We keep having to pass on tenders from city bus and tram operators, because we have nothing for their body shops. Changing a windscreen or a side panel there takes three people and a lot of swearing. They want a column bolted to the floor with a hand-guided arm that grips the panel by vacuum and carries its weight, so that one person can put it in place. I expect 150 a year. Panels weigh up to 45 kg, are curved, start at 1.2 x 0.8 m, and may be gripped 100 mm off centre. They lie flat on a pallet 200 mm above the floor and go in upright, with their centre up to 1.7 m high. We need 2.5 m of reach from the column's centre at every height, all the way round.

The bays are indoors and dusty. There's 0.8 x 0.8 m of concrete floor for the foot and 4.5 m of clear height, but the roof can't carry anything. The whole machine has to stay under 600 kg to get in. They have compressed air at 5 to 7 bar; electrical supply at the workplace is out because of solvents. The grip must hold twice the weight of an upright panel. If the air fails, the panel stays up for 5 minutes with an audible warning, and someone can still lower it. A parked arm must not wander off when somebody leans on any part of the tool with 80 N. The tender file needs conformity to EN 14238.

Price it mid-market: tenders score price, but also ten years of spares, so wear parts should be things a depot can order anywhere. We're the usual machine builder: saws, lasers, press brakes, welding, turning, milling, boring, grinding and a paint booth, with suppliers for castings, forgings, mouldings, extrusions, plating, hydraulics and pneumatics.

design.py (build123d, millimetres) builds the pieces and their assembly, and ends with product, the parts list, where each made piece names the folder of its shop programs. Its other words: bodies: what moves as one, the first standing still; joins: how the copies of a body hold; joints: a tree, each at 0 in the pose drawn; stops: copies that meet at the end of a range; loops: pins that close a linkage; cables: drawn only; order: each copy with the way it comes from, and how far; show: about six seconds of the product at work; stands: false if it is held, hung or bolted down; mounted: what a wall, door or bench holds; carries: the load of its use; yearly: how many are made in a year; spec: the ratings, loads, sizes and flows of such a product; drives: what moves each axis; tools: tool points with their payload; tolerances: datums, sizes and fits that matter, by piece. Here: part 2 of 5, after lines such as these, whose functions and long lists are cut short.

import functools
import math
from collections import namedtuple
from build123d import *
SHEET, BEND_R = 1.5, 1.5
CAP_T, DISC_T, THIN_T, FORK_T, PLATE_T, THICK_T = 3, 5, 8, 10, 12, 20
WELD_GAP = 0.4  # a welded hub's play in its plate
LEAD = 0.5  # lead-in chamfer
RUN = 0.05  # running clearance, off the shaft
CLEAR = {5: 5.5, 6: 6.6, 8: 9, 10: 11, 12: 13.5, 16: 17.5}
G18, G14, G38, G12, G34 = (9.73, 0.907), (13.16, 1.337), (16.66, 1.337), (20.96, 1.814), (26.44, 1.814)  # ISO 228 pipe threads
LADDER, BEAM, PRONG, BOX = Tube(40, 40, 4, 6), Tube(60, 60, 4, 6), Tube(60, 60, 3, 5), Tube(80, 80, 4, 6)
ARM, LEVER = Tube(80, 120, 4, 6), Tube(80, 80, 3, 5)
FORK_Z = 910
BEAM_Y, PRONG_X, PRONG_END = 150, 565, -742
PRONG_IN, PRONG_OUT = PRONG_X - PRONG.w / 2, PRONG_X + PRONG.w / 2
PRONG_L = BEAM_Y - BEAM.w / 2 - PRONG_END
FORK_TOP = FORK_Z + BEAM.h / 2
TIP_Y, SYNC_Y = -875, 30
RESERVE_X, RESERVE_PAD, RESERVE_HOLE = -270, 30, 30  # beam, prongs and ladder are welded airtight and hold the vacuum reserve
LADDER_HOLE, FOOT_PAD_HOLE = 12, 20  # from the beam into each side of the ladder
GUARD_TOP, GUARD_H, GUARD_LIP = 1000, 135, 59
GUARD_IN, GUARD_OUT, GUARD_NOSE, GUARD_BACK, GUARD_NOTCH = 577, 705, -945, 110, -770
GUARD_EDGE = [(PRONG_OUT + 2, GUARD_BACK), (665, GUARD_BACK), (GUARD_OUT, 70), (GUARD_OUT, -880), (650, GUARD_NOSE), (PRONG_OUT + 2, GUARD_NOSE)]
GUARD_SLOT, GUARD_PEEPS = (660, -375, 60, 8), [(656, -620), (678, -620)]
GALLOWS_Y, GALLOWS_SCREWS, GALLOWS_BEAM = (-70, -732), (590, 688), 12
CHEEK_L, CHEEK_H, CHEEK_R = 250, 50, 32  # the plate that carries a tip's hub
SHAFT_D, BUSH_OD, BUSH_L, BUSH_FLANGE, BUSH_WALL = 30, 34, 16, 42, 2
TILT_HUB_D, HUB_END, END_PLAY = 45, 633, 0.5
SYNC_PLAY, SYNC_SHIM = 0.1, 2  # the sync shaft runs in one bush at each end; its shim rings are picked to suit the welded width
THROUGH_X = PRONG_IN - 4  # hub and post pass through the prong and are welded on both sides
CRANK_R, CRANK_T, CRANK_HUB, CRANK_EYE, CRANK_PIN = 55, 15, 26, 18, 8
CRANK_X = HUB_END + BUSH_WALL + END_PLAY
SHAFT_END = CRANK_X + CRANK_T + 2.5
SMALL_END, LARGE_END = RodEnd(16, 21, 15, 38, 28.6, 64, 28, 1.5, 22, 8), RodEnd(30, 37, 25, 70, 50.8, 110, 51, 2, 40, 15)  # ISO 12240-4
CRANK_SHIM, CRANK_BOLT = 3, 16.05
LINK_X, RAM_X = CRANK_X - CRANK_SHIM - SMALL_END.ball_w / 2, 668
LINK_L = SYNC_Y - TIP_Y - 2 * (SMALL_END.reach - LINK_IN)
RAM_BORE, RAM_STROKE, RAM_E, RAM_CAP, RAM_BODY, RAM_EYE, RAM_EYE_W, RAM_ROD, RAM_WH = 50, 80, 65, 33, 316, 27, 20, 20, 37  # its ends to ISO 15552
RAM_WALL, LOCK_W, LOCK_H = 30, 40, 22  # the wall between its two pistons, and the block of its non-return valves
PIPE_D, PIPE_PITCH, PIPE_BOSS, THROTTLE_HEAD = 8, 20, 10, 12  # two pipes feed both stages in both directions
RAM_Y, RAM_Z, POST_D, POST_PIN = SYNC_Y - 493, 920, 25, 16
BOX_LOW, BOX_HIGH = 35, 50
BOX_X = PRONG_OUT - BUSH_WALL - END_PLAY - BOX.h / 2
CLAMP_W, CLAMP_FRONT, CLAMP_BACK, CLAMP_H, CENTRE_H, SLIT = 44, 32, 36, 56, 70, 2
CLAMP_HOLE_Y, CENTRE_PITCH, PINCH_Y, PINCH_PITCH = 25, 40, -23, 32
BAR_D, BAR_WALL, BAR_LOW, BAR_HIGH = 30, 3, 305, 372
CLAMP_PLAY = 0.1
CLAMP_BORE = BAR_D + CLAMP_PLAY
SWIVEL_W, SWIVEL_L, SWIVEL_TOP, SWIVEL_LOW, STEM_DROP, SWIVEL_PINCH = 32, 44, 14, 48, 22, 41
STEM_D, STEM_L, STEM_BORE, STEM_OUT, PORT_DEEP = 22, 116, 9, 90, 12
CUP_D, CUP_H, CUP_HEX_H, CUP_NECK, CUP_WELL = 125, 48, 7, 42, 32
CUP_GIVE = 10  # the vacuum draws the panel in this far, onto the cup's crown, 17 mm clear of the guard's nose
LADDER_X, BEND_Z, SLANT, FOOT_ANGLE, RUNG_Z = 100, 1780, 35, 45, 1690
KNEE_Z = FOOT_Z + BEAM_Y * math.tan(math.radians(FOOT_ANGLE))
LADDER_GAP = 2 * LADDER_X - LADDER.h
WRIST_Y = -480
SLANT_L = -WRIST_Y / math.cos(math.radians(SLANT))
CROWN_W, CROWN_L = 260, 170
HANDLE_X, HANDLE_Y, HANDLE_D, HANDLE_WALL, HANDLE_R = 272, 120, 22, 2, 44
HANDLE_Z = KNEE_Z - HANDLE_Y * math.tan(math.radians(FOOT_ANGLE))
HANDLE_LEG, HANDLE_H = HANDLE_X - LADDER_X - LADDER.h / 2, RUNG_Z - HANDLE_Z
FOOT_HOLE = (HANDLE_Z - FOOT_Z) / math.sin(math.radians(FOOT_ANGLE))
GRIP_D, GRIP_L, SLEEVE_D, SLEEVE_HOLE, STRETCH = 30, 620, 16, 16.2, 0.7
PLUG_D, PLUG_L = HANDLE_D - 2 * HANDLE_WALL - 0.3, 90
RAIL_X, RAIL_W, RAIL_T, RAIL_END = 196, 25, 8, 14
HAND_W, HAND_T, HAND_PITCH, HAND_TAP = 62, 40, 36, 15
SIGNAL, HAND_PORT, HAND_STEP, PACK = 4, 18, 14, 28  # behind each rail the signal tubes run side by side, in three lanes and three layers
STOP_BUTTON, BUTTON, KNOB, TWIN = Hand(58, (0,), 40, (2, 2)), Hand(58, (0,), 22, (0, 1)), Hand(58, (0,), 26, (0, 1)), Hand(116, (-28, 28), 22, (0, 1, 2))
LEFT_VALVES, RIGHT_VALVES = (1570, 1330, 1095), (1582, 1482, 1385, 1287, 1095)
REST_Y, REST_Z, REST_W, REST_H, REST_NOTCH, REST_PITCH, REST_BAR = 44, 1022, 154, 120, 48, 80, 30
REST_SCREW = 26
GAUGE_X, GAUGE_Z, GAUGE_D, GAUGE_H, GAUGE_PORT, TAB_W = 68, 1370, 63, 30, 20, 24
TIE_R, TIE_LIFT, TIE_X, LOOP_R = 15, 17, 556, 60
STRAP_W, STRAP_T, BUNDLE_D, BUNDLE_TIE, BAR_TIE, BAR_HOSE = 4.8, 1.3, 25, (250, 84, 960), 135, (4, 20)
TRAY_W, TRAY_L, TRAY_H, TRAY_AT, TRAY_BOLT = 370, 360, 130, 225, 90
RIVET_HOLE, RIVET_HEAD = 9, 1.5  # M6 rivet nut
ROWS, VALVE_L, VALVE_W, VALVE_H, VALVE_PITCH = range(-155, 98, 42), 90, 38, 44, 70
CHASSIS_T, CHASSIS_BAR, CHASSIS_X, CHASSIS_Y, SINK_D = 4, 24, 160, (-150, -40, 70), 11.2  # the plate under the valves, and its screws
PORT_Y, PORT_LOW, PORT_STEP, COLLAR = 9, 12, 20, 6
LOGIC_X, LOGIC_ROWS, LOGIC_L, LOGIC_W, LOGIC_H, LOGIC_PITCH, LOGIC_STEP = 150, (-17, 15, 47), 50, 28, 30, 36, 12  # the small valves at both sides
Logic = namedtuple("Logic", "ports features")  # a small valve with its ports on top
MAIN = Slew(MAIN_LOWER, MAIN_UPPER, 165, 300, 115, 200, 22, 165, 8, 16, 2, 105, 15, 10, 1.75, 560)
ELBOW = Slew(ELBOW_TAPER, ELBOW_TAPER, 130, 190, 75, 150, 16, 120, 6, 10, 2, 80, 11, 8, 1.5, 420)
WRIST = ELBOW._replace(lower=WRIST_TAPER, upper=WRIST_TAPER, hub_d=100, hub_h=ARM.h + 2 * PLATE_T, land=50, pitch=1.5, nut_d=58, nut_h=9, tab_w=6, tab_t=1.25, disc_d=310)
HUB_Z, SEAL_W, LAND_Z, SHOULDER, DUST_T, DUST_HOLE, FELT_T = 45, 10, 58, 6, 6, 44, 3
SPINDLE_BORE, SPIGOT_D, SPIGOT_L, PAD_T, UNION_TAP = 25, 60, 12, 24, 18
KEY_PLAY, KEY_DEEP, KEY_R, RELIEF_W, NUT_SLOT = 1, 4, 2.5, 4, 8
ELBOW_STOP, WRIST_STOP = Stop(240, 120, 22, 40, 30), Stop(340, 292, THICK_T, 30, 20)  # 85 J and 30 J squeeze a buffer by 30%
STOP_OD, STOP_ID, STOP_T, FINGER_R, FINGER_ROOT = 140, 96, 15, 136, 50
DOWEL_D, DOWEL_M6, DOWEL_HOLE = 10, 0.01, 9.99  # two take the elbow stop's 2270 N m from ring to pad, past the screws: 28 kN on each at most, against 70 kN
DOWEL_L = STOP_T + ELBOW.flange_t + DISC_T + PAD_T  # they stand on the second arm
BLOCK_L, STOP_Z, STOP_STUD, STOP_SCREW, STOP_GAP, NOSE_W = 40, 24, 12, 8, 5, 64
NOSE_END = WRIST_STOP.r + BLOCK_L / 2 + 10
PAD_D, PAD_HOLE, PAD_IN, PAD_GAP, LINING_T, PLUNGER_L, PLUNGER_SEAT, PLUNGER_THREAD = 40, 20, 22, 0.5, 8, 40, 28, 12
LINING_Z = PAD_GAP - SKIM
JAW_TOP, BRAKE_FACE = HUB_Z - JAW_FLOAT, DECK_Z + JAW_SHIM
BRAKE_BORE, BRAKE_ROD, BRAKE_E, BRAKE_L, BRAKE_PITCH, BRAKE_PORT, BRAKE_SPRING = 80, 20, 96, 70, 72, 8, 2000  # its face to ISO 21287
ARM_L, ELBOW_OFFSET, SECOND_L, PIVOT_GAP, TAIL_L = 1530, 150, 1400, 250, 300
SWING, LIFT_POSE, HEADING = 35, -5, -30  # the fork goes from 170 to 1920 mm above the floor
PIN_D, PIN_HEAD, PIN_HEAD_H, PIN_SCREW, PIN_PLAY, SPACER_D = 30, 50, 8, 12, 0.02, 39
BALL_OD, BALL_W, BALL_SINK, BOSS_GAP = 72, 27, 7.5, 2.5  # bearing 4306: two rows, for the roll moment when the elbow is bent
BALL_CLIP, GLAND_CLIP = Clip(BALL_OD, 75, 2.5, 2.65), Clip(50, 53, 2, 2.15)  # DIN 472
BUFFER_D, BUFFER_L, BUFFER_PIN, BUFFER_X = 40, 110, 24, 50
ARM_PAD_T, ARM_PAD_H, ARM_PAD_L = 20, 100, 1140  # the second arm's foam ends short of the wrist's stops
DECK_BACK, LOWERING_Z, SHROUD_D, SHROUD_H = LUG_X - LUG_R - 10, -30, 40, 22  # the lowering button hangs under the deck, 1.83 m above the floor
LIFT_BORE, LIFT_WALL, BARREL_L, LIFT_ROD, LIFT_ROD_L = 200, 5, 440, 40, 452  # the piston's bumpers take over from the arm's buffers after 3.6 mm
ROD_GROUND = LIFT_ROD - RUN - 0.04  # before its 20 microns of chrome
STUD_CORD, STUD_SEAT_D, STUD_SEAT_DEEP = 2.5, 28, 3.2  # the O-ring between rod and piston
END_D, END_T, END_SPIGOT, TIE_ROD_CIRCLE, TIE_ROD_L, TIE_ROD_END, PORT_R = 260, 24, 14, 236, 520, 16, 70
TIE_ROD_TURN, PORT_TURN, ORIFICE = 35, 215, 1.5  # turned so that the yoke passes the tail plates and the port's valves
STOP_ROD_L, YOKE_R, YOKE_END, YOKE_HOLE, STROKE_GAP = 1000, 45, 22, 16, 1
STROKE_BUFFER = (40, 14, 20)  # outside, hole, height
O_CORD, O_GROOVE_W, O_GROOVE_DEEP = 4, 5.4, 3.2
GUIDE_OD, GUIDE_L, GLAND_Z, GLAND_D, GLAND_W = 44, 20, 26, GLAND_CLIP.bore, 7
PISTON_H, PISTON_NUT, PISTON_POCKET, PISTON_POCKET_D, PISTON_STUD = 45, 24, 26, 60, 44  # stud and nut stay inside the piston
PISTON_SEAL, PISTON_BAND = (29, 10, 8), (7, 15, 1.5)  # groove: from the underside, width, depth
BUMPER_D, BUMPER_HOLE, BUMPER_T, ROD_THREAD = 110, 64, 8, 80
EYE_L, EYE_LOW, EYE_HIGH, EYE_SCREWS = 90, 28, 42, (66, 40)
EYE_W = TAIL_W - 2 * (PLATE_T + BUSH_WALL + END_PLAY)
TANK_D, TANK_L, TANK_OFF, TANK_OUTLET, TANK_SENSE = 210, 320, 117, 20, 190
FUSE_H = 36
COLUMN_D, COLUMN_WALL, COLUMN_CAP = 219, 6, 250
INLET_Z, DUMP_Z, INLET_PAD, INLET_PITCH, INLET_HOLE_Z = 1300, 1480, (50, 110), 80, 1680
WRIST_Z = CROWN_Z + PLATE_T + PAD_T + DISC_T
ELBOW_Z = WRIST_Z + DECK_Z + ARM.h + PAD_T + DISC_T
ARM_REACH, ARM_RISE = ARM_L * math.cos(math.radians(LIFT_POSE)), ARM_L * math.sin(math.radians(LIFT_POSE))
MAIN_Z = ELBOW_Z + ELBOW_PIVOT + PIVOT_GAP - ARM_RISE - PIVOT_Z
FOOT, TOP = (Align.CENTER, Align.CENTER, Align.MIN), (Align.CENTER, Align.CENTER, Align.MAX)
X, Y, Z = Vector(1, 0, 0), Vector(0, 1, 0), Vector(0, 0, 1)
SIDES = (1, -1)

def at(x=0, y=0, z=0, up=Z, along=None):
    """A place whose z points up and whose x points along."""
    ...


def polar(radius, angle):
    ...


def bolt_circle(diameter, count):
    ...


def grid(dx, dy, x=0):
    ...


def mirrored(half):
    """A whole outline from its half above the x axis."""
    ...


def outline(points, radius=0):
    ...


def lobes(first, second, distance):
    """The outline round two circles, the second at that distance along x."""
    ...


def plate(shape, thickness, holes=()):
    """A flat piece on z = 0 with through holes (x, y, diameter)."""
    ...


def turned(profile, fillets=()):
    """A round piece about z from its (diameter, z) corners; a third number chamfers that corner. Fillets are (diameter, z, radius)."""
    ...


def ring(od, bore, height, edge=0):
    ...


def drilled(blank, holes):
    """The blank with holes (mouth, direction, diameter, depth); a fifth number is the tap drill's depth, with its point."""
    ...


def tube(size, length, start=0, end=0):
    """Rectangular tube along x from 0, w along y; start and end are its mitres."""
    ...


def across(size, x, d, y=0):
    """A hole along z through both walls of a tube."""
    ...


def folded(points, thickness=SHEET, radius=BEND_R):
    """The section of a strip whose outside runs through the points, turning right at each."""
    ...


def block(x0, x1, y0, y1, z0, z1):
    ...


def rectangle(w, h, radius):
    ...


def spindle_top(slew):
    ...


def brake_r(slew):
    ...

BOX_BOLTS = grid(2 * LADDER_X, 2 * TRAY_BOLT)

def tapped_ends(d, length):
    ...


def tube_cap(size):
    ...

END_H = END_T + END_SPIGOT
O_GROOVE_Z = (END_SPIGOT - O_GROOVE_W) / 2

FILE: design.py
FRONT_RODS, REAR_RODS = [[polar(TIE_ROD_CIRCLE / 2, s * (TIE_ROD_TURN + 90 * k)) for k in range(4)] for s in SIDES]  # every second one is a stop rod
FRONT_ROD_HOLES, REAR_ROD_HOLES = [[((x, y, END_H), -Z, CLEAR[12], END_T) for x, y in rods] for rods in (FRONT_RODS, REAR_RODS)]
FRONT_PORT = ((*polar(PORT_R, PORT_TURN), END_H), -Z, G12[0], END_H)
SENSE_PORT, REAR_PORT = [((0, -PORT_R, END_H), -Z, d, END_H) for d in (G18[0], G14[0])]
EYE_TAPS = [((x, y, END_H), -Z, 12, 24, 30) for x, y in grid(*EYE_SCREWS)]


def cylinder_end(bore):
    """An end cover from the tip of its spigot outward, with the groove of its O-ring."""
    d = LIFT_BORE - 0.1
    root = LIFT_BORE - 2 * O_GROOVE_DEEP
    return turned([(d, 0, 1), (d, O_GROOVE_Z), (root, O_GROOVE_Z), (root, O_GROOVE_Z + O_GROOVE_W), (d, O_GROOVE_Z + O_GROOVE_W), (d, END_SPIGOT), (END_D, END_SPIGOT), (END_D, END_H, 1), *bore])


def make_lift_cylinder_front_cover():
    clip = GLAND_Z + GLAND_W
    bore = [(GLAND_D, END_H, 1), (GLAND_D, clip + GLAND_CLIP.slot), (GLAND_CLIP.groove, clip + GLAND_CLIP.slot), (GLAND_CLIP.groove, clip), (GLAND_D, clip), (GLAND_D, GLAND_Z), (LIFT_ROD + 0.5, GLAND_Z),
            (LIFT_ROD + 0.5, GUIDE_L), (GUIDE_OD, GUIDE_L), (GUIDE_OD, 0, LEAD)]
    return drilled(cylinder_end(bore), [*FRONT_ROD_HOLES, FRONT_PORT, SENSE_PORT])


def make_lift_cylinder_rear_cover():
    return drilled(cylinder_end([(0, END_H), (0, 0)]), [*REAR_ROD_HOLES, REAR_PORT, *EYE_TAPS])


def make_lift_piston():
    d = LIFT_BORE - 1
    grooves = [corner for z, w, deep in (PISTON_BAND, PISTON_SEAL) for corner in ((d, z), (LIFT_BORE - 2 * deep, z), (LIFT_BORE - 2 * deep, z + w), (d, z + w))]
    return turned([(PISTON_POCKET_D, 0, 1), (d, 0, 1), *grooves, (d, PISTON_H, 1), (STUD_SEAT_D, PISTON_H, LEAD), (STUD_SEAT_D, PISTON_H - STUD_SEAT_DEEP),
                   (PISTON_NUT + 0.1, PISTON_H - STUD_SEAT_DEEP), (PISTON_NUT + 0.1, PISTON_POCKET), (PISTON_POCKET_D, PISTON_POCKET)])


def make_lift_piston_rod():
    d, end, root, top = ROD_GROUND, LARGE_END.d, LARGE_END.d - 1.5 * LARGE_END.pitch, LIFT_ROD_L + ROD_THREAD
    return turned([(0, -PISTON_STUD), (PISTON_NUT, -PISTON_STUD, 2), (PISTON_NUT, 0), (d, 0, 1.5), (d, LIFT_ROD_L, 1.5), (root, LIFT_ROD_L), (root, LIFT_ROD_L + RELIEF_W),
                   (end, LIFT_ROD_L + RELIEF_W), (end, top, 1.5), (0, top)])


def make_stop_yoke():
    """Clamped on the piston rod's shoulder by the jam nut; 195 MPa with the cylinder's 15 kN against the stops."""
    with BuildSketch() as shape:
        for turn in (0, 180):
            add(lobes(YOKE_R, YOKE_END, TIE_ROD_CIRCLE / 2), rotation=turn)
    return plate(shape.face(), THICK_T, [(0, 0, LARGE_END.d + 1), *[(s * TIE_ROD_CIRCLE / 2, 0, YOKE_HOLE) for s in SIDES]])


def make_piston_bumper():
    return ring(BUMPER_D, BUMPER_HOLE, BUMPER_T)


EYE_HOLES = [((x, y, EYE_HIGH), -Z, CLEAR[12], EYE_LOW + EYE_HIGH) for x, y in grid(*EYE_SCREWS)]
EYE_BORE = ((0, EYE_W / 2, 0), -Y, BUSH_OD, EYE_W)


def make_cylinder_eye():
    return drilled(block(-EYE_L / 2, EYE_L / 2, -EYE_W / 2, EYE_W / 2, -EYE_LOW, EYE_HIGH), [EYE_BORE, *EYE_HOLES])


# ---------------------------------------------------------------- tool frame

def make_crown_plate():
    # Its nose carries the wrist's stop post
    shape = outline(mirrored([(-CROWN_W / 2, CROWN_L / 2), (CROWN_W / 2, CROWN_L / 2), (CROWN_W / 2 + 20, NOSE_W / 2 + 8), (NOSE_END, NOSE_W / 2)]), 15)
    return plate(shape, PLATE_T, [(0, 0, SPIGOT_D), *[(x, y, CLEAR[WRIST.screw]) for x, y in bolt_circle(WRIST.circle, WRIST.screws)]])


KNEE_MITRE, BEND_MITRE = (90 - FOOT_ANGLE) / 2, (90 - SLANT) / 2
FOOT_L = BEAM_Y / math.cos(math.radians(FOOT_ANGLE))
SLANT_HOLES = [((TRAY_AT + s * TRAY_BOLT, -LADDER.w / 2, 0), Y, RIVET_HOLE, LADDER.wall) for s in SIDES]
FOOT_HOLES = [across(LADDER, FOOT_HOLE, SLEEVE_HOLE)]
STUB_HOLES = [across(LADDER, HANDLE_Y - LADDER.w / 2, SLEEVE_HOLE)]


def make_ladder_slant():
    return drilled(tube(LADDER, SLANT_L, BEND_MITRE, 90 - SLANT), SLANT_HOLES)


def make_ladder_post():
    return tube(LADDER, BEND_Z - KNEE_Z, -KNEE_MITRE, -BEND_MITRE)


def make_ladder_foot():
    return drilled(tube(LADDER, FOOT_L, 90 - FOOT_ANGLE, KNEE_MITRE), FOOT_HOLES)


def make_rung():
    return tube(LADDER, LADDER_GAP)


def make_handle_stub():
    return drilled(tube(LADDER, HANDLE_Y), STUB_HOLES)


def make_handle_sleeve():
    return ring(SLEEVE_D, CLEAR[8], LADDER.h)


def make_stub_cap():
    return tube_cap(LADDER)


def make_foot_pad():
    return plate(rectangle(BEAM.w, BEAM.w + 14, 5), THIN_T, [(0, 0, FOOT_PAD_HOLE)])


BEAM_HOLES = [*[((PRONG_OUT + s * PRONG_X, -BEAM.w / 2, 0), Y, RESERVE_HOLE, BEAM.wall) for s in SIDES], ((PRONG_OUT + RESERVE_X, BEAM.w / 2, 0), -Y, 8, BEAM.wall),
              *[((PRONG_OUT + s * LADDER_X, 0, BEAM.h / 2), -Z, LADDER_HOLE, BEAM.wall) for s in SIDES]]


def make_beam():
    return drilled(tube(BEAM, 2 * PRONG_OUT), BEAM_HOLES)


def make_reserve_pad():
    return plate(rectangle(RESERVE_PAD, RESERVE_PAD, 5), FORK_T, [(0, 0, G14[0])])  # G1/4


PRONG_HOLES = [((SYNC_Y - PRONG_END, PRONG.w / 2, 0), -Y, TILT_HUB_D, PRONG.w), ((RAM_Y - PRONG_END, PRONG.w / 2, RAM_Z - FORK_Z), -Y, POST_D, PRONG.w)]


def make_prong():
    return drilled(tube(PRONG, PRONG_L), PRONG_HOLES)


def make_beam_cap():
    return tube_cap(PRONG)


def make_tip_cheek():
    with BuildSketch() as shape:
        Circle(CHEEK_R)
        with Locations((CHEEK_L / 2, 0)):
            RectangleRounded(CHEEK_L, CHEEK_H, 5)
    return plate(shape.face(), PLATE_T, [(0, 0, TILT_HUB_D + WELD_GAP / 2)])


def tilt_hub(length):
    return ring(TILT_HUB_D - 0.1, BUSH_OD, length, LEAD)


def make_tip_hub():
    return tilt_hub(HUB_END - PRONG_OUT)


def make_sync_hub():
    return tilt_hub(HUB_END - SYNC_SHIM - THROUGH_X)


POST_L = RAM_X + RAM_EYE_W / 2 + END_PLAY / 2 - THROUGH_X


def make_cylinder_post():
    d, seat, shoulder = POST_PIN - RUN, POST_D - 0.1, POST_L - RAM_EYE_W - END_PLAY
    return drilled(turned([(0, 0), (seat, 0, 1), (seat, shoulder), (d, shoulder), (d, POST_L, LEAD), (0, POST_L)]), tapped_ends(8, POST_L)[1:])


GALLOWS_H = GUARD_TOP - SHEET - FORK_TOP
GALLOWS_HOLES = [((x, GALLOWS_H, PLATE_T / 2), -Y, 5, 12, *core) for x, core in zip(GALLOWS_SCREWS, ((16,), ()))]


def guard_bracket_outline():
    back, tip, under = GUARD_IN + 4, GUARD_OUT - 8, GALLOWS_H - GALLOWS_BEAM
    return outline([(back, 0), (PRONG_OUT + 3, 0), (PRONG_OUT + 3, under - 8), (PRONG_OUT + 11, under), (tip, under), (tip, GALLOWS_H), (back, GALLOWS_H)])


def make_guard_bracket():
    return drilled(plate(guard_bracket_outline(), PLATE_T), GALLOWS_HOLES)


def guard_top(side):
    """The guard's roof, z = 0 on top, with a lip down along its inner edge."""
    lip = GUARD_IN + BEND_R + SHEET
    with BuildPart() as part:
        with BuildSketch(Plane.XY.offset(-SHEET)):
            add(guard_roof(lip))
        extrude(amount=SHEET, dir=Z)
        extrude(Plane.XZ.offset(-GUARD_BACK) * folded([(GUARD_IN, -GUARD_LIP), (GUARD_IN, 0), (lip + 1, 0)]), amount=GUARD_BACK - GUARD_NOTCH, dir=-Y)
        if side < 0:
            mirror(about=Plane.YZ, mode=Mode.REPLACE)
    return part.part


def guard_roof(inner):
    """The flat of the roof from x = inner outward, with its slot and holes."""
    with BuildSketch() as roof:
        add(outline([*GUARD_EDGE[1:], (GUARD_EDGE[-1][0], GUARD_NOTCH), (inner, GUARD_NOTCH), (inner, GUARD_BACK)]))
        with Locations(GUARD_SLOT[:2]):
            SlotOverall(*GUARD_SLOT[2:], mode=Mode.SUBTRACT)
        with Locations(*GUARD_PEEPS, *[(x, y) for x in GALLOWS_SCREWS for y in GALLOWS_Y]):
            Circle(CLEAR[5] / 2 + 0.25, mode=Mode.SUBTRACT)
    return roof.face()


def make_right_guard_top():
    return guard_top(1)


def make_left_guard_top():
    return guard_top(-1)


def make_guard_skirt():
    return plate(folded(GUARD_EDGE), GUARD_H - SHEET)


REST_HOLES = [((LADDER_GAP / 2 + s * REST_PITCH / 2, 0, THIN_T), -Z, 6, THIN_T) for s in SIDES]


def make_rest_bar():
    return drilled(block(0, LADDER_GAP, -REST_BAR / 2, REST_BAR / 2, 0, THIN_T), REST_HOLES)


def make_vee_rest():
    half = REST_W / 2
    shape = outline([(-half, 0), (half, 0), (half, REST_H), (half - 10, REST_H), (0, REST_NOTCH), (10 - half, REST_H), (-half, REST_H)], 3)
    return plate(shape, THIN_T, [(s * REST_PITCH / 2, REST_SCREW, CLEAR[6]) for s in SIDES])


def make_gauge_tab():
    return plate(lobes(TAB_W / 2, TAB_W / 2, LADDER_X - GAUGE_X), CAP_T, [(0, 0, 10)])


HANDLE_HOLE = RAIL_X - LADDER_X - LADDER.h / 2


def make_handlebar():
    with BuildPart() as part:
        with BuildLine() as path:
            FilletPolyline((0, 0), (HANDLE_LEG, 0), (HANDLE_LEG, HANDLE_H), (0, HANDLE_H), radius=HANDLE_R)
        with BuildSketch(Plane.YZ):
            Circle(HANDLE_D / 2)
            Circle(HANDLE_D / 2 - HANDLE_WALL, mode=Mode.SUBTRACT)
        sweep(path=path.wire())
    return drilled(part.part, [((HANDLE_HOLE, y, HANDLE_D / 2), -Z, CLEAR[5], HANDLE_D) for y in (0, HANDLE_H)])


PLUG_HOLES = [((PLUG_D / 2, 0, HANDLE_HOLE), -X, CLEAR[5], PLUG_D)]


def make_handle_plug():
    """Bonded into a handlebar's end: it takes the handle screw, and the rail bolt passes through it."""
    return drilled(turned([(0, 0), (PLUG_D, 0, LEAD), (PLUG_D, PLUG_L, 1), (0, PLUG_L)]), [tapped_ends(8, PLUG_L)[0], *PLUG_HOLES])


RAIL_L = HANDLE_H + 2 * RAIL_END


def rail_holes(valves):
    heights = [HANDLE_Z, RUNG_Z, *[z + s * HAND_PITCH / 2 for z in valves for s in SIDES]]
    return [((z - HANDLE_Z + RAIL_END, 0, RAIL_T), -Z, CLEAR[5], RAIL_T) for z in sorted(heights)]


def valve_rail(valves):
    return drilled(block(0, RAIL_L, -RAIL_W / 2, RAIL_W / 2, 0, RAIL_T), rail_holes(valves))


def make_right_valve_rail():
    return valve_rail(RIGHT_VALVES)


def make_left_valve_rail():
    return valve_rail(LEFT_VALVES)


# ---------------------------------------------------------------- cup tilt and tips

def cross_pins(*heights):
    return [((0, SHAFT_D / 2, z), -Y, CRANK_PIN, SHAFT_D) for z in heights]


PIN_INSET = SHAFT_END - CRANK_X - CRANK_T / 2
STUB_L = SHAFT_END - BOX_X + BOX.h / 2
SYNC_HOLES, STUB_SHAFT_HOLES = cross_pins(PIN_INSET, 2 * SHAFT_END - PIN_INSET), cross_pins(STUB_L - PIN_INSET)
SYNC_WALL = 5


def make_sync_shaft():
    return drilled(ring(SHAFT_D - SYNC_PLAY, SHAFT_D - 2 * SYNC_WALL, 2 * SHAFT_END), SYNC_HOLES)


def make_stub_shaft():
    d = SHAFT_D - RUN
    return drilled(turned([(0, 0), (d, 0, 2), (d, STUB_L, 1), (0, STUB_L)]), STUB_SHAFT_HOLES)


CRANK_HOLES = [((0, CRANK_HUB + 1, CRANK_T / 2), -Y, CRANK_PIN, 2 * CRANK_HUB + 2)]


def make_crank():
    return drilled(plate(lobes(CRANK_HUB, CRANK_EYE, CRANK_R), CRANK_T, [(0, 0, SHAFT_D), (CRANK_R, 0, CRANK_BOLT)]), CRANK_HOLES)


def make_tilt_link():
    return turned([(0, 0), (SMALL_END.d, 0, 1.2), (SMALL_END.d, LINK_L, 1.2), (0, LINK_L)])


BOX_HOLES = [across(BOX, BOX_LOW, SHAFT_D), *[across(BOX, BOX_LOW + s * CENTRE_PITCH / 2, CLEAR[8], -CLAMP_HOLE_Y) for s in SIDES]]


def make_tip_box():
    return drilled(tube(BOX, BOX_LOW + BOX_HIGH), BOX_HOLES)


def make_cup_bar():
    return ring(BAR_D, BAR_D - 2 * BAR_WALL, BAR_LOW + BAR_HIGH)


def pinch_holes(width, y, z):
    """A pinch screw along x: clear up to the slit, tapped beyond it."""
    return [((width / 2, y, z), -X, CLEAR[6], width / 2), ((width / 2, y, z), -X, 6, width)]


PINCH_HOLES = [hole for s in SIDES for hole in pinch_holes(CLAMP_W, PINCH_Y, s * PINCH_PITCH / 2)]


def bar_clamp(height, holes):
    """A block round the cup bar, slit toward the front, with two pinch screws."""
    with BuildPart() as part:
        add(block(-CLAMP_W / 2, CLAMP_W / 2, -CLAMP_FRONT, CLAMP_BACK, -height / 2, height / 2))
        Cylinder(CLAMP_BORE / 2, height, mode=Mode.SUBTRACT)
        add(block(-SLIT / 2, SLIT / 2, -CLAMP_FRONT, 0, -height / 2, height / 2), mode=Mode.SUBTRACT)
    return drilled(part.part, [*holes, *PINCH_HOLES])


PIVOT_BORE, PIVOT_SINK = 17, 10
CENTRE_HOLES = [((CLAMP_W / 2, CLAMP_HOLE_Y, s * CENTRE_PITCH / 2), -X, CLEAR[8], CLAMP_W) for s in SIDES]
CUP_CLAMP_HOLES = [((CLAMP_W / 2, CLAMP_HOLE_Y, 0), -X, d, depth) for d, depth in ((CLEAR[10], CLAMP_W), (PIVOT_BORE, PIVOT_SINK))]


def make_centre_clamp():
    return bar_clamp(CENTRE_H, CENTRE_HOLES)


def make_cup_clamp():
    return bar_clamp(CLAMP_H, CUP_CLAMP_HOLES)


STEM_SEAT = ((0, SWIVEL_L / 2, -STEM_DROP), -Y, STEM_D + CLAMP_PLAY, SWIVEL_L)
SWIVEL_HOLES = [((SWIVEL_W / 2, 0, 0), -X, 10, SWIVEL_W), *pinch_holes(SWIVEL_W, 0, -SWIVEL_PINCH)]


def make_swivel_block():
    with BuildPart() as part:
        add(block(-SWIVEL_W / 2, SWIVEL_W / 2, -SWIVEL_L / 2, SWIVEL_L / 2, -SWIVEL_LOW, SWIVEL_TOP))
        add(block(-SLIT / 2, SLIT / 2, -SWIVEL_L / 2, SWIVEL_L / 2, -SWIVEL_LOW, -STEM_DROP), mode=Mode.SUBTRACT)
    return drilled(part.part, [STEM_SEAT, *SWIVEL_HOLES])


def make_cup_stem():
    """Hollow, G1/4 behind for the hose and G3/8 in front for the cup."""
    blank = turned([(STEM_BORE, 0), (STEM_D, 0, LEAD), (STEM_D, STEM_L, LEAD), (STEM_BORE, STEM_L)])
    return drilled(blank, [((0, 0, z), way, thread[0], PORT_DEEP, PORT_DEEP + 4) for z, way, thread in ((0, Z, G14), (STEM_L, -Z, G38))])


# ---------------------------------------------------------------- bought parts

CAP_HEADS = {5: (8.5, 4), 6: (10, 5), 8: (13, 6), 10: (16, 8), 12: (18, 10), 16: (24, 14)}  # ISO 4762: head, key
BUTTON_HEADS = {5: (9.5, 2.75, 3), 6: (10.5, 3.3, 4), 8: (14, 4.4, 5)}  # ISO 7380: head, height, key
HEX_HEADS = {10: (16, 6.4), 16: (24, 10)}  # ISO 4017: across flats, height
NUTS = {5: (8, 4.7), 6: (10, 5.2), 8: (13, 6.8), 12: (18, 10.8), 24: (36, 21.5)}  # ISO 4032: across flats, height
THIN_NUTS = {16: (24, 8), 30: (46, 15), G18[0]: (14, 3.5)}


def hexagon(across_flats, height, z=0):
    with BuildPart() as part:
        with BuildSketch(Plane.XY.offset(z)):
            RegularPolygon(across_flats / 2, 6, major_radius=False)
        extrude(amount=height)
    return part.part


def rod(d, start, end):
    return turned([(0, start), (d, start), (d, end), (0, end)])


def screw(d, length, head, key):
    top = head[-1][1]
    with BuildPart() as part:
        add(turned([(0, -length), (d, -length, 0.6), (d, 0), *head, (0, top)]))
        add(hexagon(key, top, 0.45 * top), mode=Mode.SUBTRACT)
    return part.part


@functools.cache
def make_cap_screw(d, length):
    head, key = CAP_HEADS[d]
    return screw(d, length, [(head, 0), (head, d, 0.1 * d)], key)


@functools.cache
def make_button_screw(d, length):
    head, height, key = BUTTON_HEADS[d]
    return screw(d, length, [(head, 0), (head, 0.15 * height), (0.8 * head, 0.65 * height), (0.45 * head, height)], key)


def make_hex_bolt(d, length):
    flats, height = HEX_HEADS[d]
    with BuildPart() as part:
        add(hexagon(flats, height))
        add(turned([(0, 0), (1.2 * flats, 0, 0.11 * flats), (1.2 * flats, height, 0.11 * flats), (0, height)]), mode=Mode.INTERSECT)
        add(turned([(0, -length), (d, -length, 0.6), (d, 0), (0, 0)]))
    return part.part


def make_sunk_screw(d, length):
    """z = 0 on top of its head."""
    with BuildPart() as part:
        add(turned([(0, -length), (d, -length, 0.6), (d, (d - SINK_D) / 2), (SINK_D, 0), (0, 0)]))
        add(hexagon(3, 2, -2), mode=Mode.SUBTRACT)
    return part.part


def make_tapping_screw():
    with BuildPart() as part:
        add(turned([(0, -9.5), (0.8, -9.5), (4.2, -6.1), (4.2, 0), (8, 0), (8, 2), (5.2, 3.5), (0, 3.5)]))
        with Locations((0, 0, 3.5)):
            Box(4, 0.9, 2, align=TOP, mode=Mode.SUBTRACT)
            Box(0.9, 4, 2, align=TOP, mode=Mode.SUBTRACT)
    return part.part


@functools.cache
def make_nut(d):
    flats, height = NUTS.get(d) or THIN_NUTS[d]
    with BuildPart() as part:
        add(hexagon(flats, height))
        add(turned([(d, 0), (1.2 * flats, 0, 0.11 * flats), (1.2 * flats, height, 0.11 * flats), (d, height)]), mode=Mode.INTERSECT)
    return part.part


def make_flanged_bush(bore, od, length, flange, wall):
    """z = 0 under the flange, the body along -z."""
    return turned([(bore, wall - length), (od, wall - length, 0.5), (od, 0), (flange, 0), (flange, wall), (bore, wall, 0.5)])


WASHERS = {6: (18, 6.4, 1.6), 8: (30, 8.4, 1.5), 12: (35, 13, 5)}  # large washers: outside, hole, thickness


def make_washer(d):
    return ring(*WASHERS[d])


def make_stop_buffer(stop):
    return turned([(0, -STOP_STUD), (STOP_SCREW, -STOP_STUD, 0.6), (STOP_SCREW, 0), (stop.d, 0), (stop.d, stop.h, 1), (0, stop.h)])


def make_brake_lining():
    d = PAD_D - 0.2
    return turned([(PAD_HOLE, 0), (d, 0, LEAD), (d, LINING_T, LEAD), (PAD_HOLE, LINING_T)])


def make_shim_ring():
    return ring(BUSH_FLANGE, SHAFT_D, SYNC_SHIM)


def make_lift_buffer():
    return ring(BUFFER_D, BUFFER_PIN - STRETCH, BUFFER_L)


def make_arm_pad():
    """A foam channel, open on top, round the lower part of the second arm."""
    half, low = ARM.w / 2, -ARM.h / 2
    with BuildPart() as part:
        add(block(0, ARM_PAD_L, -half - ARM_PAD_T, half + ARM_PAD_T, low - ARM_PAD_T, low + ARM_PAD_H))
        add(block(0, ARM_PAD_L, -half, half, low, low + ARM_PAD_H), mode=Mode.SUBTRACT)
    return part.part


def make_felt_ring(slew):
    """Under the dust cap, on the lock nut; drawn squeezed."""
    return ring(slew.nut_d - 8, slew.upper.bore + 1, FELT_T)


def make_rod_bush():
    return ring(GUIDE_OD, LIFT_ROD, GUIDE_L)


def make_tie_rod(length):
    return rod(12, -length, 0)


def make_stroke_buffer():
    return ring(*STROKE_BUFFER, 1)


def make_dowel():
    """z = 0 at its lead; the tapped hole in its top is for pulling it."""
    d = DOWEL_D + DOWEL_M6
    return turned([(0, 0), (d - 1, 0), (d, 2), (d, DOWEL_L, LEAD), (5, DOWEL_L), (5, DOWEL_L - 16), (0, DOWEL_L - 16)])


def make_piston_guide_band():
    # A split band, drawn closed
    return ring(LIFT_BORE - 0.1, LIFT_BORE - 2 * PISTON_BAND[2], PISTON_BAND[1])


def make_handle_grip():
    return ring(GRIP_D, HANDLE_D - STRETCH, GRIP_L)


def make_crank_spacer(length):
    return ring(22, 16.5, length)


def make_bar_plug():
    d = BAR_D - 2 * BAR_WALL + 0.1
    return turned([(d - 4, -12), (d, -12, 1), (d, 0), (BAR_D, 0), (BAR_D, 3, 1), (0, 3), (0, 0), (d - 4, 0)])


def make_spring_pin():
    with BuildPart() as part:
        add(turned([(5, -25), (CRANK_PIN, -25, 0.8), (CRANK_PIN, 25, 0.8), (5, 25)]))
        add(block(0, CRANK_PIN, -0.6, 0.6, -25, 25), mode=Mode.SUBTRACT)
    return part.part


def make_o_ring(bore, cord):
    with BuildPart() as part:
        Torus((bore + cord) / 2, cord / 2)
    return part.part


def make_taper_cup(b):
    r = lambda z: 0.05 + (z - b.apex) * math.tan(math.radians(b.angle))
    return turned([(2 * r(0), 0), (b.od, 0, 1.5), (b.od, b.cup), (2 * r(b.cup), b.cup)])


def make_taper_cone(b):
    """Inner ring and rollers, without the cage"""
    half, long = math.radians(b.angle - b.lean), 0.68 * b.cone
    low, high = b.width - 0.87 * b.cone, b.width - 0.19 * b.cone
    d_low, d_high = [2 * (z - b.apex) * math.tan(math.radians(b.lean) - half) + 0.3 for z in (low, high)]
    with BuildPart() as part:
        add(turned([(b.bore, b.width - b.cone, 0.5), (d_low + 0.24 * b.roller, b.width - b.cone), (d_low + 0.24 * b.roller, low), (d_low, low), (d_high, high),
                    (d_high + 0.7 * b.roller, high), (d_high + 0.7 * b.roller, b.width), (b.bore, b.width, 1.5)]))
        with Locations(*[Rot(0, 0, 360 * k / b.rollers) * Pos(0, 0, b.apex) * Rot(0, b.lean, 0) * Pos(0, 0, b.middle) for k in range(b.rollers)]):
            Cone((b.middle - long / 2) * math.tan(half), (b.middle + long / 2) * math.tan(half), long)
    return part.part


def make_shaft_seal(slew):
    d, od = slew.land, slew.lower.od
    return turned([(d + 5, 0), (od, 0, 0.8), (od, SEAL_W, 0.8), (od - 6, SEAL_W), (od - 6, 3), (d + 7, 3), (d + 8, SEAL_W - 0.5), (d + 4, SEAL_W - 0.5), (d, 7), (d + 4, 3)])

def make_lock_nut(slew):
    with BuildPart() as part:
        add(turned([(slew.upper.bore, 0), (slew.nut_d, 0, 3), (slew.nut_d, slew.nut_h), (slew.upper.bore, slew.nut_h)]))
        with PolarLocations(slew.nut_d / 2, 4):
            Box(6, NUT_SLOT, slew.nut_h, align=FOOT, mode=Mode.SUBTRACT)
    return part.part


def make_tab_washer(slew):
    """One tab lies in the spindle's keyway, another is bent up into a slot of the nut."""
    r, tab = slew.upper.bore / 2, NUT_SLOT / 2 - 0.3
    with BuildPart() as part:
        add(ring(slew.nut_d - 5, 2 * r + 0.2, slew.tab_t))
        add(block(r - 2.5, r + 1, -slew.tab_w / 2, slew.tab_w / 2, 0, slew.tab_t))
        add(block(-slew.nut_d / 2 + 1.3, -slew.nut_d / 2 + 4, -tab, tab, 0, slew.tab_t))
        add(block(-slew.nut_d / 2 + 1.3, -slew.nut_d / 2 + 2.8, -tab, tab, 0, slew.tab_t + 6))
    return part.part


def make_grease_nipple():
    with BuildPart() as part:
        add(turned([(0, -5.5), (6, -5.5, 0.6), (6, 3), (4.9, 4.4), (4.9, 5.8), (6.5, 6.8), (6.5, 7.9), (3.2, 10.5), (0, 10.5)]))
        add(hexagon(7, 3), rotation=(0, 0, 30))
        add(rod(2.5, -5.5, 3), mode=Mode.SUBTRACT)
    return part.part


def make_ball_outer_ring():
    """With its two seals."""
    return turned([(45, 0.6), (59, 0.6), (59, 0), (BALL_OD, 0, 1), (BALL_OD, BALL_W, 1), (59, BALL_W), (59, BALL_W - 0.6), (45, BALL_W - 0.6), (45, BALL_W - 2), (63.1, BALL_W - 2), (63.1, 2), (45, 2)])


def make_ball_inner_ring():
    """With its two rows of balls."""
    with BuildPart() as part:
        add(turned([(PIN_D, 0, 1), (44.6, 0), (44.6, BALL_W), (PIN_D, BALL_W, 1)]))
        for z, start in ((8, 0), (BALL_W - 8, 18)):
            with Locations((0, 0, z)), PolarLocations(26, 10, start):
                Sphere(5.5)
    return part.part


def make_rod_end(size):
    """The ball's centre is the origin, its bore runs along y and the shank down."""
    with BuildPart() as part:
        Cylinder(size.eye_d / 2, size.eye_w, rotation=(90, 0, 0))
        add(turned([(0, -size.reach), (size.neck, -size.reach), (size.neck, -size.eye_d / 2 - 8), (size.eye_w - 1, 2 - size.eye_d / 2), (0, 2 - size.eye_d / 2)]))
        add(hexagon(size.neck + 1, size.hexagon, -size.reach))
        add(rod(size.d, -size.reach, size.thread - size.reach), mode=Mode.SUBTRACT)
        Sphere(size.ball_d / 2 + 0.03, rotation=(90, 0, 0), mode=Mode.SUBTRACT)
    return part.part


def make_rod_end_ball(size):
    with BuildPart() as part:
        Sphere(size.ball_d / 2, rotation=(90, 0, 0))
        Box(size.ball_d, size.ball_w, size.ball_d, mode=Mode.INTERSECT)
        Cylinder(size.d / 2, size.ball_w, rotation=(90, 0, 0), mode=Mode.SUBTRACT)
    return part.part


Elbow = namedtuple("Elbow", "thread tube stud flats body height reach")
FIT_6, FIT_8, FIT_12 = Elbow(G18, 6, 6, 13, 12.8, 14, 21), Elbow(G14, 8, 7, 16, 15, 15, 24), Elbow(G12, 12, 9, 24, 24, 22, 34)


def make_push_in_elbow(size, outlets=(1,), head=0):
    """The seat is z = 0 and the tube leaves along x; two outlets make a tee, a head holds a valve's pilot piston or throttles."""
    with BuildPart() as part:
        add(rod(size.thread[0], -size.stud, 0))
        add(hexagon(size.flats, 5))
        add(turned([(0, 5), (size.body - 1, 5), (size.body - 1, size.height + size.body / 2 + 1 + head, 2), (0, size.height + size.body / 2 + 1 + head)]))
        for s in outlets:
            with Locations(at(z=size.height, up=X * s)):
                add(turned([(0, 0), (size.body - 2, 0), (size.body, 8), (size.body, size.reach - 3), (size.tube + 3, size.reach - 3), (size.tube + 3, size.reach), (0, size.reach)]))
        for s in outlets:
            with Locations(at(z=size.height, up=X * s)):
                add(turned([(0, -1), (0.6 * size.tube, -1), (0.6 * size.tube, 6), (size.tube, 6), (size.tube, size.reach), (0, size.reach)]), mode=Mode.SUBTRACT)
        add(rod(0.65 * size.tube, -size.stud, size.height + 0.4 * size.tube), mode=Mode.SUBTRACT)
    return part.part


def make_orifice_tee():
    with BuildPart() as part:
        add(make_push_in_elbow(FIT_6, SIDES))
        with Locations((0, 0, -FIT_6.stud)):
            add(ring(FIT_6.tube, ORIFICE, 2))
    return part.part


BLOCKER_HEAD, BLOCKER_PILOT = 22, FIT_6._replace(tube=SIGNAL, height=46, reach=20)


def make_blocking_valve():
    """A banjo elbow with its pilot piston on top; both tubes leave along x."""
    with BuildPart() as part:
        add(make_push_in_elbow(FIT_12, head=BLOCKER_HEAD))
        with Locations(at(8, 0, BLOCKER_PILOT.height, up=X)):
            add(ring(BLOCKER_PILOT.tube + 5, BLOCKER_PILOT.tube, BLOCKER_PILOT.reach - 8))
    return part.part


def make_burst_valve():
    """Screws into a G1/2 port, and has one on top; its shuttle is left out"""
    with BuildPart() as part:
        add(rod(G12[0], -FIT_12.stud, 0))
        add(hexagon(27, FUSE_H))
    return drilled(part.part, [((0, 0, FUSE_H), -Z, G12[0], 14), ((0, 0, FUSE_H), -Z, 10, FUSE_H + FIT_12.stud)])


def make_silencer():
    with BuildPart() as part:
        add(turned([(0, -7), (G14[0], -7), (G14[0], 0), (12, 0), (12, 4), (9, 20), (0, 20)]))
        add(hexagon(16, 4))
    return part.part


BRAKE_OUT = BRAKE_FACE - LINING_Z - LINING_T - PLUNGER_L  # the rod's shoulder before the cylinder's face


def make_brake_cylinder():
    """The front face is z = 0, the rod leaves downward, the port faces +x and leads under the piston; the spring above it is left out"""
    body = plate(rectangle(BRAKE_E, BRAKE_E, 6), BRAKE_L, [(x, y, 8.5) for x, y in grid(BRAKE_PITCH, BRAKE_PITCH)])
    return drilled(body, [((0, 0, 14), Z, BRAKE_BORE, BRAKE_L - 22), ((0, 0, 0), Z, BRAKE_ROD + 0.1, 14), ((BRAKE_E / 2, 0, BRAKE_PORT), -X, G18[0], 7)])


def make_brake_piston():
    return turned([(PLUNGER_THREAD, -BRAKE_OUT), (BRAKE_ROD, -BRAKE_OUT, 0.5), (BRAKE_ROD, 24), (BRAKE_BORE - 0.1, 24), (BRAKE_BORE - 0.1, 34), (0, 34), (0, 20 - BRAKE_OUT), (PLUNGER_THREAD, 20 - BRAKE_OUT)])


RAM_FRONT, RAM_ROOM = RAM_EYE + RAM_BODY, (RAM_BODY - 2 * RAM_CAP - RAM_WALL) / 2
RAM_ROOMS = (RAM_EYE + RAM_CAP, RAM_FRONT - RAM_CAP - RAM_ROOM)
RAM_PORTS = [((RAM_E + LOCK_H) / 2, RAM_EYE, -1), ((RAM_E + LOCK_H) / 2, RAM_EYE + RAM_CAP, 1)]  # x, z and the way each faces


def make_tilt_cylinder():
    """The rear eye is the origin with its pin along y, and the rod leaves along z; the valve block with both ports is on the rear cap, toward +x, and the pipes lie toward -x."""
    with BuildPart() as part:
        for z, length in ((RAM_EYE, RAM_CAP), (RAM_ROOMS[0] + RAM_ROOM, RAM_WALL), (RAM_FRONT - RAM_CAP, RAM_CAP)):
            extrude(Plane.XY.offset(z) * rectangle(RAM_E, RAM_E, 6.5), amount=length)
            add(block(-RAM_E / 2 - PIPE_BOSS, -RAM_E / 2, -LOCK_W / 2, LOCK_W / 2, z, z + length))
        for s, end in zip(SIDES, (RAM_ROOMS[1], RAM_FRONT)):
            with Locations((-(RAM_E + PIPE_BOSS) / 2, s * PIPE_PITCH / 2)):
                add(rod(PIPE_D, RAM_EYE, end))
        for z in RAM_ROOMS:
            extrude(Plane.XY.offset(z) * rectangle(RAM_E - 3, RAM_E - 3, 8), amount=RAM_ROOM)
        add(rod(40, RAM_FRONT, RAM_FRONT + 27))
        add(block(RAM_E / 2, RAM_E / 2 + LOCK_H, -LOCK_W / 2, LOCK_W / 2, RAM_EYE, RAM_EYE + RAM_CAP))
        Cylinder(15, RAM_EYE_W, rotation=(90, 0, 0))
        Box(30, RAM_EYE_W, RAM_EYE, align=FOOT)
    return drilled(part.part, [((0, RAM_EYE_W / 2, 0), -Y, POST_PIN, RAM_EYE_W), *[((0, 0, z), Z, RAM_BORE, RAM_ROOM) for z in RAM_ROOMS], ((0, 0, RAM_ROOMS[0]), Z, RAM_ROD + 0.1, RAM_BODY),
                               *[((x, 0, z), Z * -s, G14[0], 10) for x, z, s in RAM_PORTS]])


def make_tilt_piston():
    """Two pistons on one rod, whose shoulder is z = 0."""
    d, thick = RAM_BORE - 0.1, RAM_ROOM - RAM_STROKE - 0.2
    rear, front = [z - RAM_FRONT - RAM_WH + 0.1 for z in RAM_ROOMS]
    return turned([(0, rear), (d, rear), (d, rear + thick), (RAM_ROD, rear + thick), (RAM_ROD, front), (d, front), (d, front + thick), (RAM_ROD, front + thick),
                   (RAM_ROD, 0), (SMALL_END.d, 0), (SMALL_END.d, 32, 1), (0, 32)])


def make_lip_seal(bore, od, width):
    """A U-ring, open toward -z."""
    mid = (bore + od) / 2
    return turned([(bore, 0), (bore + 3, 0), (mid, width / 2), (od - 3, 0), (od, 0), (od, width), (bore, width)])


def make_circlip(size):
    """Widest opposite its gap, with two lugs for the pliers."""
    r, gap = size.groove / 2, size.bore / 7.5
    lugs = [polar(r - 1.7 * size.thick, s * 13) for s in SIDES]
    with BuildPart() as part:
        with BuildSketch():
            Circle(r)
            with Locations((size.thick / 2, 0)):
                Circle(r - 2 * size.thick, mode=Mode.SUBTRACT)
            with Locations(*lugs):
                Circle(1.4 * size.thick)
                Circle(0.6 * size.thick, mode=Mode.SUBTRACT)
            Rectangle(r, gap, align=(Align.MIN, Align.CENTER), mode=Mode.SUBTRACT)
        extrude(amount=size.thick)
    return part.part


def make_rivet_nut():
    """Its head lies on z = 0 and carries the box, and its closed end keeps the vacuum in; drawn before it is set, without its bulge and seal"""
    return turned([(0, -24.5), (RIVET_HOLE, -24.5, 0.4), (RIVET_HOLE, 0), (13, 0), (13, RIVET_HEAD), (7.2, RIVET_HEAD), (7.2, -10), (6, -10), (6, -22.5), (0, -22.5)])


UNION_H, UNION_PORT = 66, 46


def make_union_stem():
    """Screws into the spindle; the supply hose pushes in from below."""
    with BuildPart() as part:
        add(turned([(12, -14), (G34[0], -14, 1), (G34[0], 0), (22, 0), (22, UNION_H - 4), (30, UNION_H - 4), (30, UNION_H), (0, UNION_H), (0, UNION_PORT + 5), (12, UNION_PORT + 5)]))
        add(drilled(hexagon(32, 26), [((0, 0, 0), Z, 12, 26)]))
    return drilled(part.part, [((11, 0, UNION_PORT), -X, 8, 22)])


def make_union_body():
    with BuildPart() as part:
        add(ring(46, 22.1, UNION_H - 30.4, 1).moved(Pos(0, 0, 26.2)))
        with Locations(at(16, 0, UNION_PORT, up=X)):
            add(rod(21, 0, 28))
    return drilled(part.part, [((44, 0, UNION_PORT), -X, 12, 36)])


def make_air_tank():
    """Upright, its two straps on y = 0; the non-return valve is on top with a branch ahead of it, the outlet at the side and the drain below."""
    r, half = TANK_D / 2, TANK_L / 2
    with BuildPart() as part:
        with Locations((0, TANK_OFF, 0)):
            Cylinder(r, TANK_L)
            fillet(part.edges().filter_by(GeomType.CIRCLE), 45)
        with BuildPart(mode=Mode.SUBTRACT) as room:
            with Locations((0, TANK_OFF, 0)):
                Cylinder(r - 2, TANK_L - 4)
            fillet(room.edges().filter_by(GeomType.CIRCLE), 43)
        for s in SIDES:
            add(block(-LADDER_X - 12, LADDER_X + 12, 0, 4, s * TRAY_BOLT - 15, s * TRAY_BOLT + 15))
            add(block(-12, 12, 4, TANK_OFF - r + 1.5, s * TRAY_BOLT - 15, s * TRAY_BOLT + 15))
        with Locations((0, TANK_OFF, 0)):
            add(hexagon(27, 46, half - 1))
            add(hexagon(17, 15, -half - 14))
        with Locations(at(r - 1.5, TANK_OFF, TANK_OUTLET, up=X)):
            add(rod(21, 0, 26.5))
        with Locations(at(0, TANK_OFF, TANK_SENSE, up=X)):
            add(rod(12, 0, 28))
    return drilled(part.part, [*[((x, 0, z), Y, CLEAR[6], 4) for x, z in BOX_BOLTS], ((0, TANK_OFF, half + 45), -Z, 12, 50),
                               ((r + 25, TANK_OFF, TANK_OUTLET), -X, 12, 30), ((28, TANK_OFF, TANK_SENSE), -X, 6, 28)])


def make_service_unit():
    """On its wall bracket at y = 0: lockable shut-off valve, filter regulator with bowl and knob, and gauge."""
    with BuildPart() as part:
        add(block(-INLET_PAD[0] / 2, INLET_PAD[0] / 2, -4, 0, -INLET_PAD[1] / 2, INLET_PAD[1] / 2))
        add(block(-105, -15, -66, -4, -28, 28))
        add(block(-15, 30, -50, -4, -20, 20))
        with Locations((-45, -35, 0)):
            add(turned([(0, -150), (10, -150), (10, -135), (30, -135), (52, -110), (52, -28), (0, -28)]))
            add(turned([(0, 28), (48, 28), (40, 55), (40, 85, 4), (0, 85)]))
        with Locations((-90, -35, 0)):
            add(turned([(0, 28), (24, 28), (24, 52, 2), (0, 52)]))
        with Locations(at(-45, -66, 0, up=-Y)):
            add(turned([(0, 0), (14, 0), (14, 5), (42, 5), (42, 25), (38, 25), (38, 23), (0, 23)]))
        with Locations(at(30, -27, 0, up=X)):
            add(rod(21, 0, 20))
    return drilled(part.part, [*[((0, 0, s * INLET_PITCH / 2), -Y, CLEAR[8], 4) for s in SIDES], ((-105, -35, 0), X, G12[0], 14), ((50, -27, 0), -X, 12, 20)])  # the inlet is G1/2


def make_dump_valve():
    """On its wall bracket at y = 0, its mushroom toward -y and a push-in port at each side."""
    with BuildPart() as part:
        add(block(-INLET_PAD[0] / 2, INLET_PAD[0] / 2, -4, 0, -INLET_PAD[1] / 2, INLET_PAD[1] / 2))
        add(block(-30, 30, -50, -4, -26, 26))
        with Locations(at(0, -27, 0, up=X)):
            add(rod(21, -50, 50))
        with Locations(at(0, -50, 0, up=-Y)):
            add(turned([(0, 0), (29, 0), (29, 10), (20, 10), (20, 16), (40, 16), (40, 28, 3), (0, 28)]))
    return drilled(part.part, [hole for s in SIDES for hole in (((0, 0, s * INLET_PITCH / 2), -Y, CLEAR[8], 4), ((s * 50, -27, 0), X * -s, 12, 20))])


def valve_ports(size):
    """Each port's name, tube and place: two by two on top of a small valve; in the ends of a large one two side by side in each tier, an odd one in the middle."""
    if isinstance(size, Logic):
        return [(name, d, Pos((k // 2 - 1.5) * LOGIC_STEP, (k % 2 - 0.5) * LOGIC_STEP, LOGIC_H)) for k, (name, d) in enumerate(size.ports.items())]
    return [(name, d, at(s * VALVE_L / 2, 0 if k == len(ports) - 1 and k % 2 == 0 else PORT_Y * (k % 2 * 2 - 1), PORT_LOW + k // 2 * PORT_STEP, up=X * s))
            for s, ports in ((-1, size.minus), (1, size.plus)) for k, (name, d) in enumerate(ports.items())]


def make_valve(size):
    """A valve on z = 0, with a push-in port for each tube."""
    length, width, height, pitch = (LOGIC_L, LOGIC_W, LOGIC_H, LOGIC_PITCH) if isinstance(size, Logic) else (VALVE_L, VALVE_W, VALVE_H, VALVE_PITCH)
    with BuildPart() as part:
        extrude(rectangle(length, width, 1), amount=height)
        for _, d, place in valve_ports(size):
            with Locations(place):
                add(ring(d + 5, d, COLLAR))
        for x, d, tall in size.features:
            with Locations((x, 0, height)):
                add(turned([(0, 0), (d, 0), (d, tall, 2), (0, tall)]))
    return drilled(part.part, [((s * pitch / 2, 0, 0), Z, 5, 12) for s in SIDES])


def hand_ports(size):
    """Staggered, beside the rail."""
    return [at(HAND_PORT + lane * SIGNAL, ((len(size.lanes) - 1) / 2 - k) * HAND_STEP, up=-Z) for k, lane in enumerate(size.lanes)]


def make_hand_valve(size):
    """On z = 0, its buttons toward the operator and a push-in port for each tube in its back."""
    with BuildPart() as part:
        extrude(rectangle(HAND_W, size.length, 2), amount=HAND_T)
        with Locations(*[(0, y, HAND_T) for y in size.buttons]):
            add(turned([(0, 0), (29, 0), (29, 8), (20, 8), (20, 10), (size.head, 10), (size.head, 16, 2), (0, 16)]))
        for place in hand_ports(size):
            with Locations(place):
                add(ring(SIGNAL + 5, SIGNAL, COLLAR))
    return drilled(part.part, [((0, s * HAND_PITCH / 2, 0), Z, 5, HAND_TAP) for s in SIDES])


LOWERING_PORT = at(HAND_PORT, BUTTON.length / 2, HAND_T - 10, up=Y)


def make_lowering_valve():
    """A button sunk in a shroud; its port is on top and its silencer below."""
    with BuildPart() as part:
        add(make_hand_valve(BUTTON._replace(lanes=())))
        with Locations((0, 0, HAND_T)):
            add(ring(SHROUD_D, SHROUD_D - 6, SHROUD_H, 1))
        with Locations(LOWERING_PORT):
            add(ring(FIT_6.tube + 5, FIT_6.tube, COLLAR))
        with Locations(at(0, -BUTTON.length / 2, HAND_T / 2, up=-Y)):
            add(turned([(0, 0), (12, 0), (9, 12), (0, 12)]))
    return part.part


def make_gauge():
    """On its stud, with a push-in port at the top of the case."""
    with BuildPart() as part:
        add(turned([(0, -10), (G18[0], -10), (G18[0], 0), (GAUGE_D, 0, 3), (GAUGE_D, GAUGE_H), (GAUGE_D - 6, GAUGE_H), (GAUGE_D - 6, GAUGE_H - 3), (0, GAUGE_H - 3)]))
        with Locations(at(-GAUGE_PORT, 16, GAUGE_H / 2, up=Y)):
            add(ring(12, 6, 20))
    return part.part


def make_grommet(hole, bore, wall):
    return turned([(bore, -3, 1), (hole + 5, -3, 1), (hole + 5, 0), (hole, 0), (hole, wall), (hole + 3, wall), (hole, wall + 3), (bore, wall + 3, 1)])


def make_hose_tie():
    """On z = 0, the hoses along x."""
    with BuildPart() as part:
        Box(20, 16, 2, align=FOOT)
        with Locations(at(-5, 0, TIE_LIFT, up=X)):
            add(ring(2 * TIE_R + 3, 2 * TIE_R, 10))
    return part.part


def make_cable_tie(d, hose=0):
    """Closed round that diameter about z, and round an 8 mm hose at that distance along x; its tail is cut off."""
    with BuildPart() as part:
        with BuildSketch():
            for more, mode in ((STRAP_T, Mode.ADD), (0, Mode.SUBTRACT)):
                add(lobes(d / 2 + more, 4 + more, hose) if hose else Face(Wire.make_circle(d / 2 + more)), mode=mode)
        extrude(amount=STRAP_W / 2, both=True)
        add(block(-d / 2 - 6, -d / 2 - STRAP_T / 2, -4, 4, -4, 4))
    return part.part


def make_cup_fitting():
    with BuildPart() as part:
        add(turned([(8, -10), (G38[0], -10, 1), (G38[0], 0), (18, 0), (18, CUP_HEX_H + 5), (24, CUP_HEX_H + 5), (24, CUP_HEX_H + 8), (8, CUP_HEX_H + 8)]))
        add(drilled(hexagon(22, CUP_HEX_H), [((0, 0, 0), Z, 8, CUP_HEX_H)]))
    return part.part


def make_suction_cup():
    """A bell from its neck at z = 0 to its lip; the thick crown round its well bears on the panel."""
    lip, crown = CUP_D / 2, CUP_H - CUP_GIVE
    with BuildPart() as part:
        with BuildSketch(Plane.XZ):
            with BuildLine():
                Polyline((CUP_WELL / 2 + 6, crown), (CUP_WELL / 2, crown), (CUP_WELL / 2, 8), (12, 8), (12, 5), (9, 5), (9, 0), (CUP_NECK / 2, 0), (CUP_NECK / 2, 14))
                ThreePointArc((CUP_NECK / 2, 14), (35, 31), (lip, CUP_H - 1.5))
                Line((lip, CUP_H - 1.5), (lip - 1, CUP_H))
                ThreePointArc((lip - 1, CUP_H), (38, crown + 3), (CUP_WELL / 2 + 6, crown))
            make_face()
        revolve(axis=Axis.Z)
    return part.part


# ---------------------------------------------------------------- where everything stands

def spot(frame, x=0, y=0, z=0):
    return (frame * Pos(x, y, z)).position


def way(frame, direction):
    return spot(frame, *direction) - frame.position


def wall(side, inner, thickness):
    """A plate drawn in x and z, standing on that side from y = inner outward."""
    return at(y=max(side * inner, side * (inner + thickness)), up=-Y)


TOOL = Location()
WRIST_AT = Pos(0, WRIST_Y, WRIST_Z)
SECOND = Pos(-SECOND_L, WRIST_Y, ELBOW_Z)
CARRIER = SECOND * Rot(0, 0, HEADING)
HEAD = CARRIER * Pos(-ARM_REACH - ELBOW_OFFSET, 0, MAIN_Z - ELBOW_Z)
COLUMN = Pos(HEAD.position.X, HEAD.position.Y, 0)
MAIN_AT = COLUMN * Pos(0, 0, MAIN_Z)
SLEWS = [(MAIN, MAIN_AT, HEAD), (ELBOW, SECOND, CARRIER), (WRIST, WRIST_AT, WRIST_AT)]  # sizes, the spindle's frame, the hub's frame
BRAKES = [outer * Pos(brake_r(slew), 0, 0) for slew, _, outer in SLEWS]
BRAKE_FITTINGS = [brake * at(BRAKE_E / 2, 0, BRAKE_FACE + BRAKE_PORT, up=X, along=-Y) for brake in BRAKES]
STOP_ENDS = [(s, stop, outer * Rot(0, 0, s * stop.range / 2) * Pos(stop.r, 0, 0)) for stop, outer in ((ELBOW_STOP, CARRIER), (WRIST_STOP, WRIST_AT)) for s in SIDES]  # the finger at each end of its travel
STOP_BLOCKS = [end * wall(s, stop.finger / 2 + stop.h, STOP_T) for s, stop, end in STOP_ENDS]
STOP_BUFFERS = [end * at(0, s * (stop.finger / 2 + stop.h), STOP_Z, up=Y * -s) for s, stop, end in STOP_ENDS]
INLET, DUMP = [COLUMN * Pos(0, -COLUMN_D / 2 - PLATE_T, z) for z in (INLET_Z, DUMP_Z)]
UNION = Pos(0, 0, spindle_top(MAIN))
